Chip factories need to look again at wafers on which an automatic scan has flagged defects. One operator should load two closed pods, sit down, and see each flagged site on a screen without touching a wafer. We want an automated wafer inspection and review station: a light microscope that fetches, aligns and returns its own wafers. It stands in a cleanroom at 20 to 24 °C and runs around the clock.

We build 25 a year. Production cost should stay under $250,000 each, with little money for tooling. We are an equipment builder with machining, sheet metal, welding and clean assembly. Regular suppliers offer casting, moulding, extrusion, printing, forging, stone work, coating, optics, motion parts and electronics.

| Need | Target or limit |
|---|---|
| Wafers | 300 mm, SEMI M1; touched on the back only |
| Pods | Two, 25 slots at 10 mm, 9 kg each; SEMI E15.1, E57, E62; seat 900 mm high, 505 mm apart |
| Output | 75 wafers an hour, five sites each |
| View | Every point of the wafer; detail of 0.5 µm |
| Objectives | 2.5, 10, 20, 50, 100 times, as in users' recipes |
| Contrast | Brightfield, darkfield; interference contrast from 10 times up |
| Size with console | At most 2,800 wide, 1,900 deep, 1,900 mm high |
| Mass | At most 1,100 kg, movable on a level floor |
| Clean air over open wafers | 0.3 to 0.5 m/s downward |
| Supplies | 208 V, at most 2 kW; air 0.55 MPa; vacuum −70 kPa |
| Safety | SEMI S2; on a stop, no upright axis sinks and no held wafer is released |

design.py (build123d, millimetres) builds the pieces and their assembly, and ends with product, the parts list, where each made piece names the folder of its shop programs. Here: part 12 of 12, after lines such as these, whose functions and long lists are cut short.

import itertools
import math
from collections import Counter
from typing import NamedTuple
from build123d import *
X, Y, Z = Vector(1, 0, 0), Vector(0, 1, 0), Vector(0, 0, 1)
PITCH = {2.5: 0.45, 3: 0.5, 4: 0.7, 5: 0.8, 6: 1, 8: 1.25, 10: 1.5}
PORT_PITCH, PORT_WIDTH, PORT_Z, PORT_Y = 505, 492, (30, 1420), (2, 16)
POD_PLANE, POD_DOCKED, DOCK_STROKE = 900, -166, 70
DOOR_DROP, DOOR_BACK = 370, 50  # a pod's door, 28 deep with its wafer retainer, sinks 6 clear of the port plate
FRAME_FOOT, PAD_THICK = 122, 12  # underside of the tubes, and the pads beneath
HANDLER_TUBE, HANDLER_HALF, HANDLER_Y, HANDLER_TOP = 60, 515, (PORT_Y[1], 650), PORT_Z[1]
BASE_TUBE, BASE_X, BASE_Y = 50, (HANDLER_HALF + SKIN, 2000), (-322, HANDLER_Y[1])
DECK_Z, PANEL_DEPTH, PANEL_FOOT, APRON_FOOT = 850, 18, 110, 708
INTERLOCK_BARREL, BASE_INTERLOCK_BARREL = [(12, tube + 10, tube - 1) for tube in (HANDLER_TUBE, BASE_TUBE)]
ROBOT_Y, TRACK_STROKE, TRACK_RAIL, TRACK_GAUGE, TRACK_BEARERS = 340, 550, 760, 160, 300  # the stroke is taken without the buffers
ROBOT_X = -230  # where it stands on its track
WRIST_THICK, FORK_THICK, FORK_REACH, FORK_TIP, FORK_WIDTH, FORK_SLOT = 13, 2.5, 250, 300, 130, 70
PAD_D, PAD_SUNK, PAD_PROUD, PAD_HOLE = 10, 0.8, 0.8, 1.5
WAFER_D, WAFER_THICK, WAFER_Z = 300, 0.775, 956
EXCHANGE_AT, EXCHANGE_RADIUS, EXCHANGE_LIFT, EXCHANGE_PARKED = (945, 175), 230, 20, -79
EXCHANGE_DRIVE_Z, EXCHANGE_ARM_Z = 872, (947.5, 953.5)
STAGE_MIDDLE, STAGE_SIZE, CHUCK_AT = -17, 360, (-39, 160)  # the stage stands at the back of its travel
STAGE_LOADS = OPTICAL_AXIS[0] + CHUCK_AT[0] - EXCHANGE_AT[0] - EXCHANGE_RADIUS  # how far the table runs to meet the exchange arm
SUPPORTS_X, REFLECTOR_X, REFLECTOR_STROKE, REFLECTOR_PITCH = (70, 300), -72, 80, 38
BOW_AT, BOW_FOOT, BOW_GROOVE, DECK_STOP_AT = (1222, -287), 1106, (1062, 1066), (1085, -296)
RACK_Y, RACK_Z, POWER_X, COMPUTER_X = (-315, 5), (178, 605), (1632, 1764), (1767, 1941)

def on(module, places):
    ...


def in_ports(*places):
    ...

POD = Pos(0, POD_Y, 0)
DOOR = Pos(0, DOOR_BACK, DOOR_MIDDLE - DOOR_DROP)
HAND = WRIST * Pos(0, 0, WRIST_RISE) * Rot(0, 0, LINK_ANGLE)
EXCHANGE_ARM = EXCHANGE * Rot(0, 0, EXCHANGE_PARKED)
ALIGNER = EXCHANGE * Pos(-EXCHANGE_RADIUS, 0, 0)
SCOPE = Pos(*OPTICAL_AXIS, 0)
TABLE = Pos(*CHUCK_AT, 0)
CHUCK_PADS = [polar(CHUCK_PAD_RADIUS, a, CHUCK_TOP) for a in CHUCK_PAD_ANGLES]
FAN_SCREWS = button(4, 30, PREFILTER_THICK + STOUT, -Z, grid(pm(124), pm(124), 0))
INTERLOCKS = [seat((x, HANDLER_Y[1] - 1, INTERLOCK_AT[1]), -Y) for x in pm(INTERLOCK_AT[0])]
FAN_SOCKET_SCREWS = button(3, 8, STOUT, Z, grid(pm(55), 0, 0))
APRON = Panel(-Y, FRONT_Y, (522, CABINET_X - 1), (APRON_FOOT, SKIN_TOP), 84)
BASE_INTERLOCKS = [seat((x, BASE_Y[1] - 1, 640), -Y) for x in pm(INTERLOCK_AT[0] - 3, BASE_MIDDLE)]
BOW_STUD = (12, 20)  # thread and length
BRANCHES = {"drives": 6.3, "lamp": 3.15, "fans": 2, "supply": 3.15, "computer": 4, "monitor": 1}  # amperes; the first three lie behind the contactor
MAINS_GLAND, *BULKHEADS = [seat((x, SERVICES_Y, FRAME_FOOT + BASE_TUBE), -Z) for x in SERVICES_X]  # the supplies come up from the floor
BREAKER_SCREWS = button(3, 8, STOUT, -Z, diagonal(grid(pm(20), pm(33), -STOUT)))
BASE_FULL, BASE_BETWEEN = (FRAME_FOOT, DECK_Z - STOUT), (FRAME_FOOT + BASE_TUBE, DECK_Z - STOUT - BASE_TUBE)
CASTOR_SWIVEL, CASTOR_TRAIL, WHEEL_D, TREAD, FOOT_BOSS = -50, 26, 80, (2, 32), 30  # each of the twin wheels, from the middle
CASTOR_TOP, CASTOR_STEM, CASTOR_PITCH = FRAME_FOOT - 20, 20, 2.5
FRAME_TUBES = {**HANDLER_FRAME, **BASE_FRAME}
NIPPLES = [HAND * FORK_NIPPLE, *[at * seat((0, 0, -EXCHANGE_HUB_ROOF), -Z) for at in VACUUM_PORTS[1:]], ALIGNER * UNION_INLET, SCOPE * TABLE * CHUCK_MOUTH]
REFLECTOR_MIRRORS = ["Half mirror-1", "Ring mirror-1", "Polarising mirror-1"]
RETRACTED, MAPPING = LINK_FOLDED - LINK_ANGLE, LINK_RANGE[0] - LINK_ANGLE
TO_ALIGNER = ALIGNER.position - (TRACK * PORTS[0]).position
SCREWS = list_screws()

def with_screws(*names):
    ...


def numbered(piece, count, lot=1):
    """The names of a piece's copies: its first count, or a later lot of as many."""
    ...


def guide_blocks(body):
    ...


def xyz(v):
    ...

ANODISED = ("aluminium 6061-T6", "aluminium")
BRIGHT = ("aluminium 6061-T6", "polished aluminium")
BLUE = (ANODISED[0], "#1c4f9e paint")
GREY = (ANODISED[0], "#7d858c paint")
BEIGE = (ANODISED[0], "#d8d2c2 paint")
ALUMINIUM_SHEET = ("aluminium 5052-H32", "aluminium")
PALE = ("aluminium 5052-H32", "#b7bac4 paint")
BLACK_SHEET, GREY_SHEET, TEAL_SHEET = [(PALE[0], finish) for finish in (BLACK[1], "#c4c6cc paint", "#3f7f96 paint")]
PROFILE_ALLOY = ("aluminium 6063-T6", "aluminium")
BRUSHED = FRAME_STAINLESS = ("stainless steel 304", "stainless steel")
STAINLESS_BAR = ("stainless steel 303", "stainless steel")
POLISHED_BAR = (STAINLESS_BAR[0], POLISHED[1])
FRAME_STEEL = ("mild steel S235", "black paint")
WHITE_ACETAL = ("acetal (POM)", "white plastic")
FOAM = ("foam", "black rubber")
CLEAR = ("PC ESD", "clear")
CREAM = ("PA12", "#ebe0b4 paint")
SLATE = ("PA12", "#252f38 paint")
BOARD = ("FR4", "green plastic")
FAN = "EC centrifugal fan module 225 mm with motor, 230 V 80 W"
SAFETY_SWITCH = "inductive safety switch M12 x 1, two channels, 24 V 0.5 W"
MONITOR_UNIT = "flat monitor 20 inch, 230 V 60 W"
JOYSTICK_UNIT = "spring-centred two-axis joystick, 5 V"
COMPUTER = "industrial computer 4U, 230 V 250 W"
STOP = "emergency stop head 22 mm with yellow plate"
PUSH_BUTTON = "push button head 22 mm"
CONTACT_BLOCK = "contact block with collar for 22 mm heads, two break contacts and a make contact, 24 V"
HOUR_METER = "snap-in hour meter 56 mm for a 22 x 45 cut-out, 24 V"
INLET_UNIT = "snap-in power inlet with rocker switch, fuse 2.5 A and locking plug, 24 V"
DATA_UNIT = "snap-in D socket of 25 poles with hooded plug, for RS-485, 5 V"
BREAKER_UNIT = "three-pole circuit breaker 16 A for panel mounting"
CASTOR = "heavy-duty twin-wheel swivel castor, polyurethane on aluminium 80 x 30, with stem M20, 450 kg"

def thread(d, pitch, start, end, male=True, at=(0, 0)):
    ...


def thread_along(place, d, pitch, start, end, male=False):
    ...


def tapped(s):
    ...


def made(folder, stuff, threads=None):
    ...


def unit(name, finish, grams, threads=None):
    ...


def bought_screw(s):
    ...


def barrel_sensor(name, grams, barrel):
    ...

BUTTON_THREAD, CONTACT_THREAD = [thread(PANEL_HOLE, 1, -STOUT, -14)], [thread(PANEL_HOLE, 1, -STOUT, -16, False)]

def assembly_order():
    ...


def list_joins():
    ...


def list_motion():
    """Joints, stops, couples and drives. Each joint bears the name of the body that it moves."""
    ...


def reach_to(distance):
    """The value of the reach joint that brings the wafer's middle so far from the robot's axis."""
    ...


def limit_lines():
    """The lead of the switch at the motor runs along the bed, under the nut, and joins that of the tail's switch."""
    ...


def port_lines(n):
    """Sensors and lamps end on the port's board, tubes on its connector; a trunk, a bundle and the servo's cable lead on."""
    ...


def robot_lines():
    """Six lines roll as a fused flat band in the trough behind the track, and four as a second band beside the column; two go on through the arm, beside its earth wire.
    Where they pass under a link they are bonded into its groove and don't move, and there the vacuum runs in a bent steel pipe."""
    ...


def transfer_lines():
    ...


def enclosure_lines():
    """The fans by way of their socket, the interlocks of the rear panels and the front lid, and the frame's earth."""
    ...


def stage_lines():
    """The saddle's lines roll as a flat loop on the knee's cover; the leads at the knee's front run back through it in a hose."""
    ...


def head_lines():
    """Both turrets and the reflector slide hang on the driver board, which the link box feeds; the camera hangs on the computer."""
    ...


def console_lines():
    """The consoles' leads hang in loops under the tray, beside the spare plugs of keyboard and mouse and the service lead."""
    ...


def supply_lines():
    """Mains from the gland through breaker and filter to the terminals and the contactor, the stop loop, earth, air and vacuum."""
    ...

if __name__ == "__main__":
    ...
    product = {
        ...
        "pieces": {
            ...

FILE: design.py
            "Column cover": made("column_cover", BRUSHED),
            "Clamp knob": unit("knurled thumb screw M6 x 10, head 24", "chrome", 35, [thread(6, 1, 0, -10)]),
            "Link box": made("link_box", BEIGE),
            "Supply inlet": {**unit(INLET_UNIT, "black plastic", 60), "material": "PA6"},
            "Data connector": {**unit(DATA_UNIT, "black plastic", 45), "material": "PA6"},
            "Driver box": made("driver_box", GREY),
            "Driver board": made("driver_board", BOARD),
            "Handler floor": made("handler_floor", BRUSHED),
            "Grid shelf": made("grid_shelf", BRUSHED),
            "Handler left wall": made("handler_left_wall", BRUSHED),
            "Handler right wall": made("handler_right_wall", BRUSHED),
            "Handler rear panel": made("handler_rear_panel", BRUSHED),
            "Filter cleat": made("filter_cleat", ANODISED),
            "Wall grommet": {**unit("rectangular rubber grommet for a 90 x 60 opening in 1.5 mm sheet", "black rubber", 10), "material": "rubber EPDM"},
            "Panel interlock": barrel_sensor(f"{SAFETY_SWITCH}, {INTERLOCK_BARREL[1]} long", 45, INTERLOCK_BARREL),
            "Short panel interlock": barrel_sensor(f"{SAFETY_SWITCH}, {BASE_INTERLOCK_BARREL[1]} long", 40, BASE_INTERLOCK_BARREL),
            "Earth lug": unit("crimp ring terminal M6 for a 6 mm2 earth wire", "brass", 3),
            "Filter seat": made("filter_seat", BRUSHED),
            "Filter gasket": made("filter_gasket", FOAM),
            "Fine filter": unit("ULPA filter U15, 940 x 536 x 80, with end flanges and gasket stops", "white paint", 6500),
            "Filter corner": {**unit("three-way knock-in corner for 20 mm case profile", "#b9b8ae plastic", 14), "material": "PA6"},
            "Filter top profile": made("filter_top_profile", PROFILE_ALLOY),
            "Filter side profile": made("filter_side_profile", PROFILE_ALLOY),
            "Filter upright": made("filter_upright", PROFILE_ALLOY),
            "Filter foot profile": made("filter_foot_profile", PROFILE_ALLOY),
            "Filter rear panel": made("filter_rear_panel", PALE),
            "Filter left panel": made("filter_left_panel", PALE),
            "Filter front panel": made("filter_front_panel", PALE),
            "Filter right panel": made("filter_right_panel", PALE),
            "Fan socket": unit("surface socket with tapped flange for the fans, 230 V 6 A", "steel", 150, tapped(FAN_SOCKET_SCREWS)),
            "Filter roof": made("filter_roof", PALE),
            "Prefilter": unit("framed prefilter G4, 230 x 230 x 20", "white paint", 180),
            "Fan collar": made("fan_collar", WHITE_ACETAL),
            "Fan case": unit(FAN, "zinc steel", 2200, tapped(FAN_SCREWS)),
            "Fan wheel": unit(FAN, "black plastic", 600),
            "Deck": made("deck", BRUSHED),
            "Stage well": made("stage_well", BRUSHED),
            "Cabinet side panel": made("cabinet_side_panel", BRUSHED),
            "Base end panel": made("base_end_panel", BRUSHED),
            "Apron": made("apron", BRUSHED),
            "Cabinet front panel": made("cabinet_front_panel", BRUSHED),
            "Knee panel": made("knee_panel", BRUSHED),
            "Panel rest": made("panel_rest", ANODISED),
            "Apron bar": made("apron_bar", BRIGHT),
            "Base rear panel": made("base_rear_panel", BRUSHED),
            "Hood front": made("hood_front", BRUSHED),
            "Hood back": made("hood_back", BRUSHED),
            "Hood rail": made("hood_rail", ANODISED),
            "Lid bearer": made("lid_bearer", ANODISED),
            "Lid target": made("lid_target", BRUSHED),
            "Front lid": made("front_lid", CLEAR),
            "Rear lid": made("rear_lid", CLEAR),
            "Roof beam": made("roof_beam", ANODISED),
            "Ledge": made("ledge", ANODISED),
            "Monitor plate": made("monitor_plate", BRUSHED),
            "Bow post": made("bow_post", POLISHED_BAR, [thread(BOW_STUD[0], 1.75, BOW_FOOT + 3, BOW_FOOT + BOW_STUD[1])]),
            "Bow": made("bow", BLUE, [thread(BOW_STUD[0], 1.75, BOW_FOOT, BOW_FOOT + BOW_STUD[1] + 3, False)]),
            "Right tray bracket": made("right_tray_bracket", BRIGHT),
            "Left tray bracket": made("left_tray_bracket", BRIGHT),
            "Bracket spacer": made("bracket_spacer", STAINLESS_BAR),
            "Tray": made("tray", BRUSHED),
            "Console plate": made("console_plate", ANODISED),
            "Button console": made("button_console", CREAM),
            "Joystick console": made("joystick_console", CREAM),
            "Button board": made("button_board", BOARD),
            "Joystick board": made("joystick_board", BOARD),
            "Console key": unit("key switch with 15 mm cap, 24 V 50 mA", "#d6d0b8 plastic", 3),
            "Key block": unit("block of 4 x 2 key switches with 15 mm caps, 24 V 50 mA", "#d6d0b8 plastic", 26),
            "Speed key": unit("block of 3 key switches with black 15 mm caps, 24 V 50 mA", "black plastic", 10),
            "Console knob": unit("rotary encoder with 16 mm knob, 5 V", "#8d8c80 plastic", 10),
            "Jog dial": unit("jog and shuttle encoder 52 mm, 5 V", "#2b2c33 plastic", 40),
            "Joystick case": unit(JOYSTICK_UNIT, "black plastic", 70),
            "Joystick lever": unit(JOYSTICK_UNIT, "black plastic", 10),
            "Trackball bezel": unit("trackball module 38 mm, 5 V", "#cfcbb8 plastic", 60),
            "Trackball": unit("trackball module 38 mm, 5 V", "#a9b3c4 plastic", 35),
            "Keypad": unit("keypad 4 x 6, 24 V 50 mA", "#dad6c2 plastic", 70),
            "Arm rest": made("arm_rest", SLATE),
            "Console grommet": {**unit("strain relief grommet for a 6 mm lead, 10 mm hole in a 3 mm wall", "black rubber", 1), "material": "rubber EPDM"},
            "Service plug": unit("nine-pin D plug, moulded on its lead", "#b9a88c plastic", 25),
            "Round plug": unit("mini-DIN plug, moulded on its lead", "#5a4aa8 plastic", 8),
            "Keyboard": unit("compact keyboard 282 x 132, 5 V", "#dcd9c4 plastic", 400),
            "Mouse": unit("trackball mouse, 5 V", "#b4bac6 plastic", 170),
            "Monitor": unit(MONITOR_UNIT, "#c3c3b0 plastic", 9000),
            "Screen": unit(MONITOR_UNIT, "#161b26 plastic", 1000),
            "Power chassis": made("power_chassis", ALUMINIUM_SHEET),
            "Terminal rail": unit("top-hat rail TH 35-7.5, 280 long", "zinc steel", 100),
            "Terminal row": unit("row of eight terminals with rail clip, among them earth terminals, 400 V 16 A", "grey plastic", 130),
            "Line filter": unit("three-phase line filter with rail clip, 400 V 16 A", "steel", 500),
            "Contactor": unit("three-pole contactor with rail clip, 400 V 18 A, coil 24 V 5 W", "light grey plastic", 400),
            "Safety relay": unit("two-channel emergency stop relay with rail clip, 24 V 2 W", "yellow plastic", 200),
            "Branch fuses": unit(f"six two-pole fuse terminals with rail clip, 250 V, slow fuses {', '.join(map(str, BRANCHES.values()))} A", "grey plastic", 180),
            "Chassis grommet": {**unit("open rubber grommet for a 25 mm hole in 4 mm sheet", "black rubber", 4), "material": "rubber EPDM"},
            "Mains gland": unit("cable gland M20 x 1.5 with strain relief", "grey plastic", 14, [thread(20, 1.5, 0, -9)]),
            "Bulkhead union": unit("push-in bulkhead union for 8 mm tube, M16 x 1", "chrome", 35, [thread(16, 1, 0, -20)]),
            "Filter regulator": unit("filter regulator G1/4 with gauge and bracket, 0.05 to 0.85 MPa, 5 um", "light grey paint", 300),
            "Power front": made("power_front", GREY_SHEET),
            "Power trim": made("power_trim", TEAL_SHEET),
            "Stop button": unit(STOP, "#d2301c plastic", 30, BUTTON_THREAD),
            "Contact block": unit(CONTACT_BLOCK, "black plastic", 30, CONTACT_THREAD),
            "Deck stop plate": unit(STOP, "#ecd93c plastic", 8),
            "Stop guard": unit(STOP, "clear", 15),
            "Stop disc": unit(STOP, "#e0bf2c plastic", 5),
            "Off button": unit(PUSH_BUTTON, "#a01c24 plastic", 15, BUTTON_THREAD),
            "On button": unit(PUSH_BUTTON, "#1f6b3c plastic", 15, BUTTON_THREAD),
            "Hour meter": {**unit(HOUR_METER, "#d5d7da plastic", 55), "material": "PA6"},
            "Power lamp": unit("self-adhesive LED indicator 13 mm, green, 24 V 0.3 W", "#17301f plastic", 3),
            "Breaker": unit(BREAKER_UNIT, "#d0d1d3 plastic", 330, tapped(BREAKER_SCREWS)),
            "Breaker toggle": unit(BREAKER_UNIT, "black plastic", 10),
            "Computer": unit(COMPUTER, "#d3cbc0 paint", 12000),
            "Computer door": unit(COMPUTER, "#d3cbc0 paint", 128),
            "Computer pane": unit(COMPUTER, "#262a28 plastic", 30),
            "Lamp source": unit("xenon light source 230 V 180 W with fibre outlet, fan and thermal cut-out", "#d0d0c8 paint", 6500),
            "Control plate": made("control_plate", ALUMINIUM_SHEET),
            "Servo drive": unit("four-axis servo drive 230 V 400 W with safe torque off", "dark grey paint", 1900),
            "Motion controller": unit("motion controller with 48 inputs and 24 outputs, 24 V 15 W", "light grey paint", 900),
            "Power supply": unit("power supply 230 V to 24 V 10 A", "aluminium", 900),
            "Valve island": unit("valve island: soft-start and dump valve that vents when off, 8 air valves with throttles, a blank place, 7 vacuum valves with vacuum switches, 24 V 14 W", "light grey paint", 1750),
            "Guard relay": unit("safety relay for eight two-channel guard switches, with safe 24 V outputs, 24 V 5 W", "yellow plastic", 450),
            "Handler front sill": made("handler_front_sill", FRAME_STAINLESS),
            "Track bearer": made("track_bearer", FRAME_STAINLESS),
            "Handler rear sill": made("handler_rear_sill", FRAME_STAINLESS),
            "Front left post": made("front_left_post", FRAME_STAINLESS),
            "Front right post": made("front_right_post", FRAME_STAINLESS),
            "Rear left post": made("rear_left_post", FRAME_STAINLESS),
            "Rear right post": made("rear_right_post", FRAME_STAINLESS),
            "Front middle post": made("front_middle_post", FRAME_STAINLESS),
            "Rear middle post": made("rear_middle_post", FRAME_STAINLESS, [thread_along(at, 12, 1, HANDLER_TUBE - 5, HANDLER_TUBE - 1) for at in on(FRAME_TUBES["Rear middle post"].places[0].inverse(), INTERLOCKS)]),
            "Handler side sill": made("handler_side_sill", FRAME_STAINLESS),
            "Left middle post": made("left_middle_post", FRAME_STAINLESS),
            "Handler side header": made("handler_side_header", FRAME_STAINLESS),
            "Handler header": made("handler_header", FRAME_STAINLESS),
            "Base rear rail": made("base_rear_rail", FRAME_STEEL),
            "Cross sill": made("cross_sill", FRAME_STEEL),
            "Base left post": made("base_left_post", FRAME_STEEL),
            "Cabinet rail": made("cabinet_rail", FRAME_STEEL),
            "Base cross rail": made("base_cross_rail", FRAME_STEEL),
            "Base post": made("base_post", FRAME_STEEL),
            "Knee rail": made("knee_rail", FRAME_STEEL),
            "Cabinet post": made("cabinet_post", FRAME_STEEL),
            "Cabinet front rail": made("cabinet_front_rail", FRAME_STEEL),
            "Base middle post": made("base_middle_post", FRAME_STEEL, [thread_along(at, 12, 1, BASE_TUBE - 5, BASE_TUBE - 1) for at in on(FRAME_TUBES["Base middle post"].places[0].inverse(), BASE_INTERLOCKS)]),
            "Control post": made("control_post", FRAME_STEEL),
            "Isolator leg": made("isolator_leg", FRAME_STEEL),
            "Cabinet side rail": made("cabinet_side_rail", FRAME_STEEL),
            "Apron bearer": made("apron_bearer", FRAME_STEEL),
            "Apron rail": made("apron_rail", FRAME_STEEL),
            "Apron header": made("apron_header", FRAME_STEEL),

            "Cabinet floor": made("cabinet_floor", FRAME_STEEL, [thread_along(MAINS_GLAND, 20, 1.5, 0, BASE_BETWEEN[0] - RACK_Z[0])]),
            "Cable tray": made("cable_tray", FRAME_STEEL),
            "Isolator pad": made("isolator_pad", FRAME_STEEL),
            "Castor pad": made("castor_pad", FRAME_STAINLESS, [thread(CASTOR_STEM, CASTOR_PITCH, CASTOR_TOP, FRAME_FOOT, False)]),
            "Foot boss": made("foot_boss", FRAME_STAINLESS, [thread(16, 2, FRAME_FOOT - FOOT_BOSS, FRAME_FOOT, False)]),
            "Foot": unit("levelling foot M16 x 90, base 76", "blackened steel", 250, [thread(16, 2, 44, FRAME_FOOT - 6)]),
            "Castor fork": unit(CASTOR, "zinc steel", 900, [thread(CASTOR_STEM, CASTOR_PITCH, CASTOR_TOP, FRAME_FOOT - 1)]),
            "Castor wheel": unit(CASTOR, "#9a4f34 plastic", 500),
            **{s.name: bought_screw(s) for _, _, s, _, _ in SCREWS},
            APRON.screws.name: unit("pan head shoulder screw M5, shoulder 7 x 18", "blackened steel", 8, [thread(5, PITCH[5], -PANEL_DEPTH, -APRON.screws.length)]),
        },
        "bodies": {
            "frame": [],
            "track": with_screws("Drive housing-3", "Tail block-3", "Bearing ring-3", *numbered("Limit sensor", 2, 3), "Track dog-1", "Nut block-5", "Thrust bearing outer-3", "Ball bearing outer-3", "Brake servo case-3",
                *guide_blocks("track"), "Track ball nut-1", "Track carriage-1",
                "Robot base-1", "Robot spine-1", "Robot top-1", "Robot shell-1", "Robot shell-2", "Lift rail-1", "Lift rail-2", "Cable arm-1", "Cable clamp-1", "Band guide-1", "Grommet-1"),
            "focus": with_screws("Drive housing-6", "Tail block-6", "Bearing ring-6", *numbered("Limit sensor", 2, 6), "Limit dog-4", "Nut block-4", "Thrust bearing outer-6", "Ball bearing outer-6", "Servo case-2",
                *guide_blocks("focus"), "Focus ball nut-1", "Knee-1", "Knee cover-1",
                "Stage base-1", "Y fixed race-1", "Y fixed race-2", "Y drive beam-1", "Read head-2", "Cable clamp-3"),
            "stage y": with_screws("Drive housing-7", "Tail block-7", "Bearing ring-7", *numbered("Limit sensor", 2, 7), "Limit dog-5", "Nut block-6", "Thrust bearing outer-7", "Ball bearing outer-7", "Servo case-3",
                "X fixed race-1", "X fixed race-2", "Moving race-1", "Moving race-2", "Y strip-2", "Y strip-1", "Ball nut-4", "Saddle-1",
                "X drive shelf-1", "Read head-1", "Scale tape-2", "Cable clamp-4"),
            "door lift 1": with_screws("Nut block-1", "Limit dog-1", *guide_blocks("door lift 1"), "Ball nut-1", "Door carriage-1", "Door spacer-1",
                "Door cylinder-1", *numbered("Closing rail", 2, 1)),
            "door lift 2": with_screws("Nut block-2", "Limit dog-2", *guide_blocks("door lift 2"), "Ball nut-2", "Door carriage-2", "Door spacer-2",
                "Door cylinder-2", *numbered("Closing rail", 2, 2)),
            "robot lift": with_screws("Nut block-3", "Limit dog-3", "Rotary actuator case-1", *guide_blocks("robot lift"), "Ball nut-3", "Lift carriage-1", "Band holder-1", "Bonding lug-3"),
            "stage x": with_screws("Nut block-7", "Limit dog-6", "Tube post-1", "Moving race-3", "Moving race-4", "Ball nut-5", "Stage table-1", "X strip-1", "X strip-2", "X driver-1", "Chuck strip-1",
                "Chuck-1", "Chuck pad-1", "Chuck pad-2", "Chuck pad-3", "Hose nipple-4", "Scale tape-1"),
            "door lift 1 screw": with_screws("Coupling-1", "Screw lock nut-1", "Thrust bearing inner-1", "Ball bearing inner-1", "Brake servo shaft-1", "Door ball screw-1"),
            "door lift 2 screw": with_screws("Coupling-2", "Screw lock nut-2", "Thrust bearing inner-2", "Ball bearing inner-2", "Brake servo shaft-2", "Door ball screw-2"),
            "robot lift screw": with_screws("Coupling-3", "Screw lock nut-3", "Thrust bearing inner-3", "Ball bearing inner-3", "Brake servo shaft-3", "Lift ball screw-1"),
            "focus screw": with_screws("Coupling-4", "Screw lock nut-4", "Thrust bearing inner-4", "Ball bearing inner-4", "Brake servo shaft-4", "Focus ball screw-1"),
            "track screw": with_screws("Coupling-5", "Screw lock nut-5", "Thrust bearing inner-5", "Ball bearing inner-5", "Servo shaft-1", "Track ball screw-1"),
            "stage y screw": with_screws("Coupling-6", "Screw lock nut-6", "Thrust bearing inner-6", "Ball bearing inner-6", "Servo shaft-2", "Y ball screw-1"),
            "stage x screw": with_screws("Coupling-7", "Screw lock nut-7", "Thrust bearing inner-7", "Ball bearing inner-7", "Servo shaft-3", "X ball screw-1"),
            "prealigner": with_screws("Geared servo shaft-1", "Turntable-1"),
            "robot turn": with_screws("Rotary actuator case-2", "Rotary actuator output-1", "Robot column-1", "Shoulder post-1", "Shoulder pulley-1", "Line funnel-1"),
            "exchange lift": with_screws("Rotary actuator case-3", "Exchange slide table-1", "Exchange bracket-1"),
            "reach": with_screws("Rotary actuator output-2", "Upper arm-1", "Upper arm cover-1", "Elbow post-1", "Elbow pulley-1", "Arm bearing inner-1",
                "Arm bearing inner-2", "Arm belt-1", "Idler stud-1", "Idler roller-1", "Link bush-1", "Line funnel-2", "Bonding lug-1"),
            "exchange turn": with_screws("Rotary actuator output-3", *numbered("Wafer cup", 8),
                "Exchange hub-1", "Exchange arm-1", "Exchange strip-1", "Exchange strip-2", "Hose nipple-1", "Hose nipple-2",
                "Port seal-2", "Port seal-3"),
            "dock 1": with_screws("Vane actuator case-1", "Dock cylinder rod-1", *guide_blocks("dock 1"), "Dock pedestal-1", "Dock plate-1", "Pod pin-1", "Pod pin-2", "Pod pin-3",
                "Seating sensor-1", "Seating sensor-2", "Pod sensor-1", "Hook box-1"),
            "dock 2": with_screws("Vane actuator case-2", "Dock cylinder rod-2", *guide_blocks("dock 2"), "Dock pedestal-2", "Dock plate-2", "Pod pin-4", "Pod pin-5", "Pod pin-6",
                "Seating sensor-3", "Seating sensor-4", "Pod sensor-2", "Hook box-2"),
            "door close 1": with_screws("Key actuator case-1", "Key actuator case-2", "Door cylinder rod-1", *guide_blocks("door close 1"), "Door foot-1", "Door arm-1", "Port door-1",
                "Door cover-1", "Door pin-1", "Door pin-2", "Suction cup-1", "Suction cup-2", "Grommet-3"),
            "door close 2": with_screws("Key actuator case-3", "Key actuator case-4", "Door cylinder rod-2", *guide_blocks("door close 2"), "Door foot-2", "Door arm-2", "Port door-2",
                "Door cover-2", "Door pin-3", "Door pin-4", "Suction cup-3", "Suction cup-4", "Grommet-4"),
            "cover lock 1": with_screws("Cover lock cam-1"),
            "cover lock 2": with_screws("Cover lock cam-2"),
            "hook 1": with_screws("Vane actuator shaft-1", "Pod hook-1"),
            "hook 2": with_screws("Vane actuator shaft-2", "Pod hook-2"),
            "key 1": with_screws("Key actuator shaft-1", "Latch key-1"),
            "key 2": with_screws("Key actuator shaft-2", "Latch key-2"),
            "key 3": with_screws("Key actuator shaft-3", "Latch key-3"),
            "key 4": with_screws("Key actuator shaft-4", "Latch key-4"),
            "elbow": with_screws("Forearm-1", "Forearm cover-1", "Wrist post-1", "Elbow hub-1", "Arm bearing inner-3", "Arm bearing inner-4",
                "Arm bearing outer-1", "Arm bearing outer-2", "Arm belt-2", "Idler stud-2", "Idler roller-2", "Wrist lock nut-1", "Link bush-2", "Wrist bush-1", "Bonding lug-2"),
            "wrist": with_screws("Wrist hub-1", "Arm bearing outer-3", "Arm bearing outer-4", "Wrist block-1", "Fork-1", "Wrist cap-1", "Wafer pad-1",
                "Wafer pad-2", "Wafer pad-3", "Wafer pad-4", "Fork strip-1", "Mapping sensor-1", "Fork nipple-1", "Port seal-1"),
            "turret": with_screws("Turret-1", "Ball bearing outer-8", "Ball bearing outer-9", "Objective 10x-1", "Objective 20x-1", "Objective 50x-1",
                "Objective 100x-1", "Survey objective-1"),
            "turret pinion": with_screws("Turret motor shaft-1", "Turret pinion-1"),
            "detent": ["Detent ball-1"],
            "reflector": with_screws("Reflector slide table-1", "Reflector carrier-1", *REFLECTOR_MIRRORS, "Prism arm-1", "Nomarski prism-1"),
            "aperture": with_screws("Turret motor shaft-2", "Aperture turret-1"),
            "fan 1": with_screws("Fan wheel-1"),
            "fan 2": with_screws("Fan wheel-2"),
            "joystick": with_screws("Joystick lever-1"),
            "breaker": with_screws("Breaker toggle-1"),
            "computer door": with_screws("Computer door-1", "Computer pane-1"),
        },
        "joins": list_joins(),
        **list_motion(),
        "tools": [
            {"on": "Fork-1", "at": xyz((HAND * Pos(FORK_REACH, 0, WRIST_THICK + FORK_THICK + PAD_PROUD)).position), "payload_kg": 0.13},
            {"on": "Chuck-1", "at": xyz((SCOPE * TABLE * Pos(0, 0, WAFER_Z)).position), "payload_kg": 0.13},
            {"on": "Turntable-1", "at": xyz((ALIGNER * Pos(0, 0, WAFER_Z)).position), "payload_kg": 0.13},
            {"on": "Exchange arm-1", "at": xyz((EXCHANGE_ARM * Pos(EXCHANGE_RADIUS, 0, EXCHANGE_ARM_Z[1] + PAD_PROUD)).position), "payload_kg": 0.26},
            *[{"on": f"Dock plate-{n}", "at": xyz((at * Pos(0, 0, POD_PLANE)).position), "payload_kg": 9} for n, at in enumerate(in_ports(POD), 1)],
        ],
        # Supplies: 208 V 16 A from the wall through the breaker; 24 V 10 A from the power supply; air 0.55 MPa and vacuum -70 kPa from the house.
        # Each mains branch has its own two-pole fuse and black cord. Behind the contactor: three servo drives 6.3 A (8 servos with 4 brakes,
        #   3 rotary actuators), lamp source 3.15 A, fans 2 A (by the fan socket). Before it: 24 V supply 3.15 A, computer 4 A, monitor 1 A.
        # On 24 V: motion controller, guard relay, valve island (dump valve, 4 cylinders, 6 vane actuators, vacuum), exchange lift,
        #   link box and driver board (both turrets, reflector slide), edge sensor, port sensors and lamps, stop loop.
        # The consoles hang on the motion controller; keyboard, mouse and camera are fed by the computer.
        # Servo drive 1, 200 V 1 A an axis: both door lifts, track, prealigner. Servo drive 2: robot lift, turn and reach, exchange turn.
        #   Servo drive 3: focus and both stage axes, with the stage's two read heads.
        #   Each axis has one orange hybrid cable for power, encoder, earth and the 24 V brake.
        # Each port board, 24 V 0.3 A by a grey trunk from the motion controller: two seating sensors, pod sensor, protrusion sensor,
        #   door limits, the reed switches of both cylinders, the end switches of hook and keys, two lamps and the display.
        # Motion controller, 24 V, grey leads: both limit switches of track, lift, focus and each stage axis, mapping sensor,
        #   edge sensor and its light; motor and brake of the exchange lift, 1.3 A.
        # Safety: the stop buttons, on and off buttons, lamp and hour meter end on the safety relay, which holds the contactor.
        #   The seven guard switches (four rear panels, two lower covers, front lid) end on the guard relay, whose contacts lie in that stop loop.
        #   A stop or an open guard drops the contactor and the guard relay's safe 24 V: the dump valve vents the cylinders and vane actuators,
        #   both turret motors, reflector slide and exchange lift lose their supply, and all five brakes close. The vacuum valves stay as they are.
        # Earth: green and yellow wires from the terminal row, each on a terminal of its own, to the lugs on the cabinet's floor,
        #   on the handler's frame and on the microscope's stand. Port plates and skins are bonded by their screws,
        #   whose threads and seats are masked. The robot's lift carriage is earthed with the turn actuator's case; from its lug
        #   a wire bridges the bearings of column and shoulder to the upper arm's lug, and another those of the elbow to the forearm's.
        # Air: bulkhead, filter regulator, dump valve, valve island.
        # The three active isolators, 24 V 1.3 A in all, hang on one grey lead from the power supply, which branches under the granite.
        # Valve island: a nine-tube bundle to each port (dock, hook, door and keys two each, cups one);
        #   blue vacuum tubes to fork, turntable, chuck and both ends of the exchange arm.
        # Link box: safe 24 V 1.5 A from the guard relay through its inlet's switch and fuse, RS-485 from the motion controller; its lamp shows the 24 V.
        #   A grey trunk takes both on to the driver board, with a lead each to the reflector slide, both turret motors and both index sensors.
        # Light: lamp source, light guide, mirror, collector lens, aperture turret, relay lens, field stop, relay lens, reflector, objective;
        #   back by the third relay lens, two mirrors with the spare port's splitter between them, and the tube lens to the camera, on whose contrast the focus is found.
        #   Interference contrast: reflector at 76, a round stop; the polarising mirror is polariser on the way down and crossed analyser on the way up.
        "cables": [
            *limit_lines(), *port_lines(1), *port_lines(2), *robot_lines(), *transfer_lines(), *enclosure_lines(),
            *stage_lines(), *head_lines(), *console_lines(), *supply_lines(),
        ],
        "order": assembly_order(),
        "show": [
            {"move": {"reach": RETRACTED, "door lift 1": DOOR_DROP, "hook 1": 90, "hook 2": 90, "dock 2": DOCK_STROKE, "fan 1": 360, "fan 2": 360}, "seconds": 0.6},
            {"move": {"track": -PORT_PITCH / 2 - ROBOT_X, "robot turn": 90, "robot lift": 10, "door close 1": -DOOR_BACK}, "seconds": 0.3},
            {"move": {"reach": MAPPING}, "seconds": 0.15},
            {"move": {"robot lift": 265}, "seconds": 0.3},
            {"move": {"reach": RETRACTED}, "seconds": 0.15},
            {"move": {"robot turn": -90, "robot lift": 150}, "seconds": 0.4},
            {"move": {"reach": reach_to(ROBOT_Y - POD_DOCKED), "dock 1": DOCK_STROKE}, "seconds": 0.5},
            {"move": {"robot lift": 160, "key 1": 90, "key 2": 90}, "seconds": 0.15},
            {"move": {"reach": RETRACTED}, "seconds": 0.4},
            {"move": {"robot turn": round(math.degrees(math.atan2(TO_ALIGNER.Y, TO_ALIGNER.X)), 1), "robot lift": 24}, "seconds": 0.4},
            {"move": {"track": PORT_PITCH / 2 - ROBOT_X, "door close 1": 0}, "seconds": 0.6},
            {"move": {"reach": reach_to(TO_ALIGNER.length), "stage x": STAGE_LOADS, "stage y": 200, "door lift 1": 0}, "seconds": 0.6},
            {"move": {"robot lift": 10}, "seconds": 0.15},
            {"move": {"reach": RETRACTED, "prealigner": 360}, "seconds": 0.4},
            {"move": {"exchange turn": -EXCHANGE_PARKED}, "seconds": 0.3},
            {"move": {"exchange lift": EXCHANGE_LIFT}, "seconds": 0.15},
            {"move": {"exchange turn": -EXCHANGE_PARKED + 180}, "seconds": 0.5},
            {"move": {"exchange lift": 0}, "seconds": 0.15},
            {"move": {"exchange turn": 180}, "seconds": 0.3},
            {"move": {"stage x": -150, "stage y": 280, "focus": 5, "turret": 72, "reflector": REFLECTOR_PITCH, "aperture": 60, "joystick.tilt": 12}, "seconds": 0.5},
            {"move": {"stage x": CHUCK_AT[0], "stage y": CHUCK_AT[1], "focus": 0, "reflector": 2 * REFLECTOR_PITCH, "aperture": 300, "joystick.tilt": 0}, "seconds": 0.4},
        ],
        "spec": {
            "grams": 800000,
            "size": [2540, 1695, 1680],
            "volts": 208,
            "watts": 1500,
            "wafer": WAFER_D,
            "bar": 5.5,
            "range_c": [20, 24],
            "flows": [{"of": "vacuum", "bar": 0.7, "in": xyz((SCOPE * TABLE * Pos(at)).position), "out": xyz((NIPPLES[4] * Pos(0, 0, 5)).position), "bore": 0.8} for at in CHUCK_PADS],
            "mates": [
                *[[f"Dock plate-{n}", "load port", xyz((at * Pos(0, 0, POD_PLANE)).position), xyz(Z)] for n, at in enumerate(in_ports(POD), 1)],
                *[[f"Port door-{n}", "port door", xyz(at.position), xyz(-Y)] for n, at in enumerate(in_ports(DOOR), 1)],
                ["Chuck-1", "wafer chuck 300", xyz((SCOPE * TABLE * Pos(0, 0, WAFER_Z)).position), xyz(Z)],
            ],
        },
    }
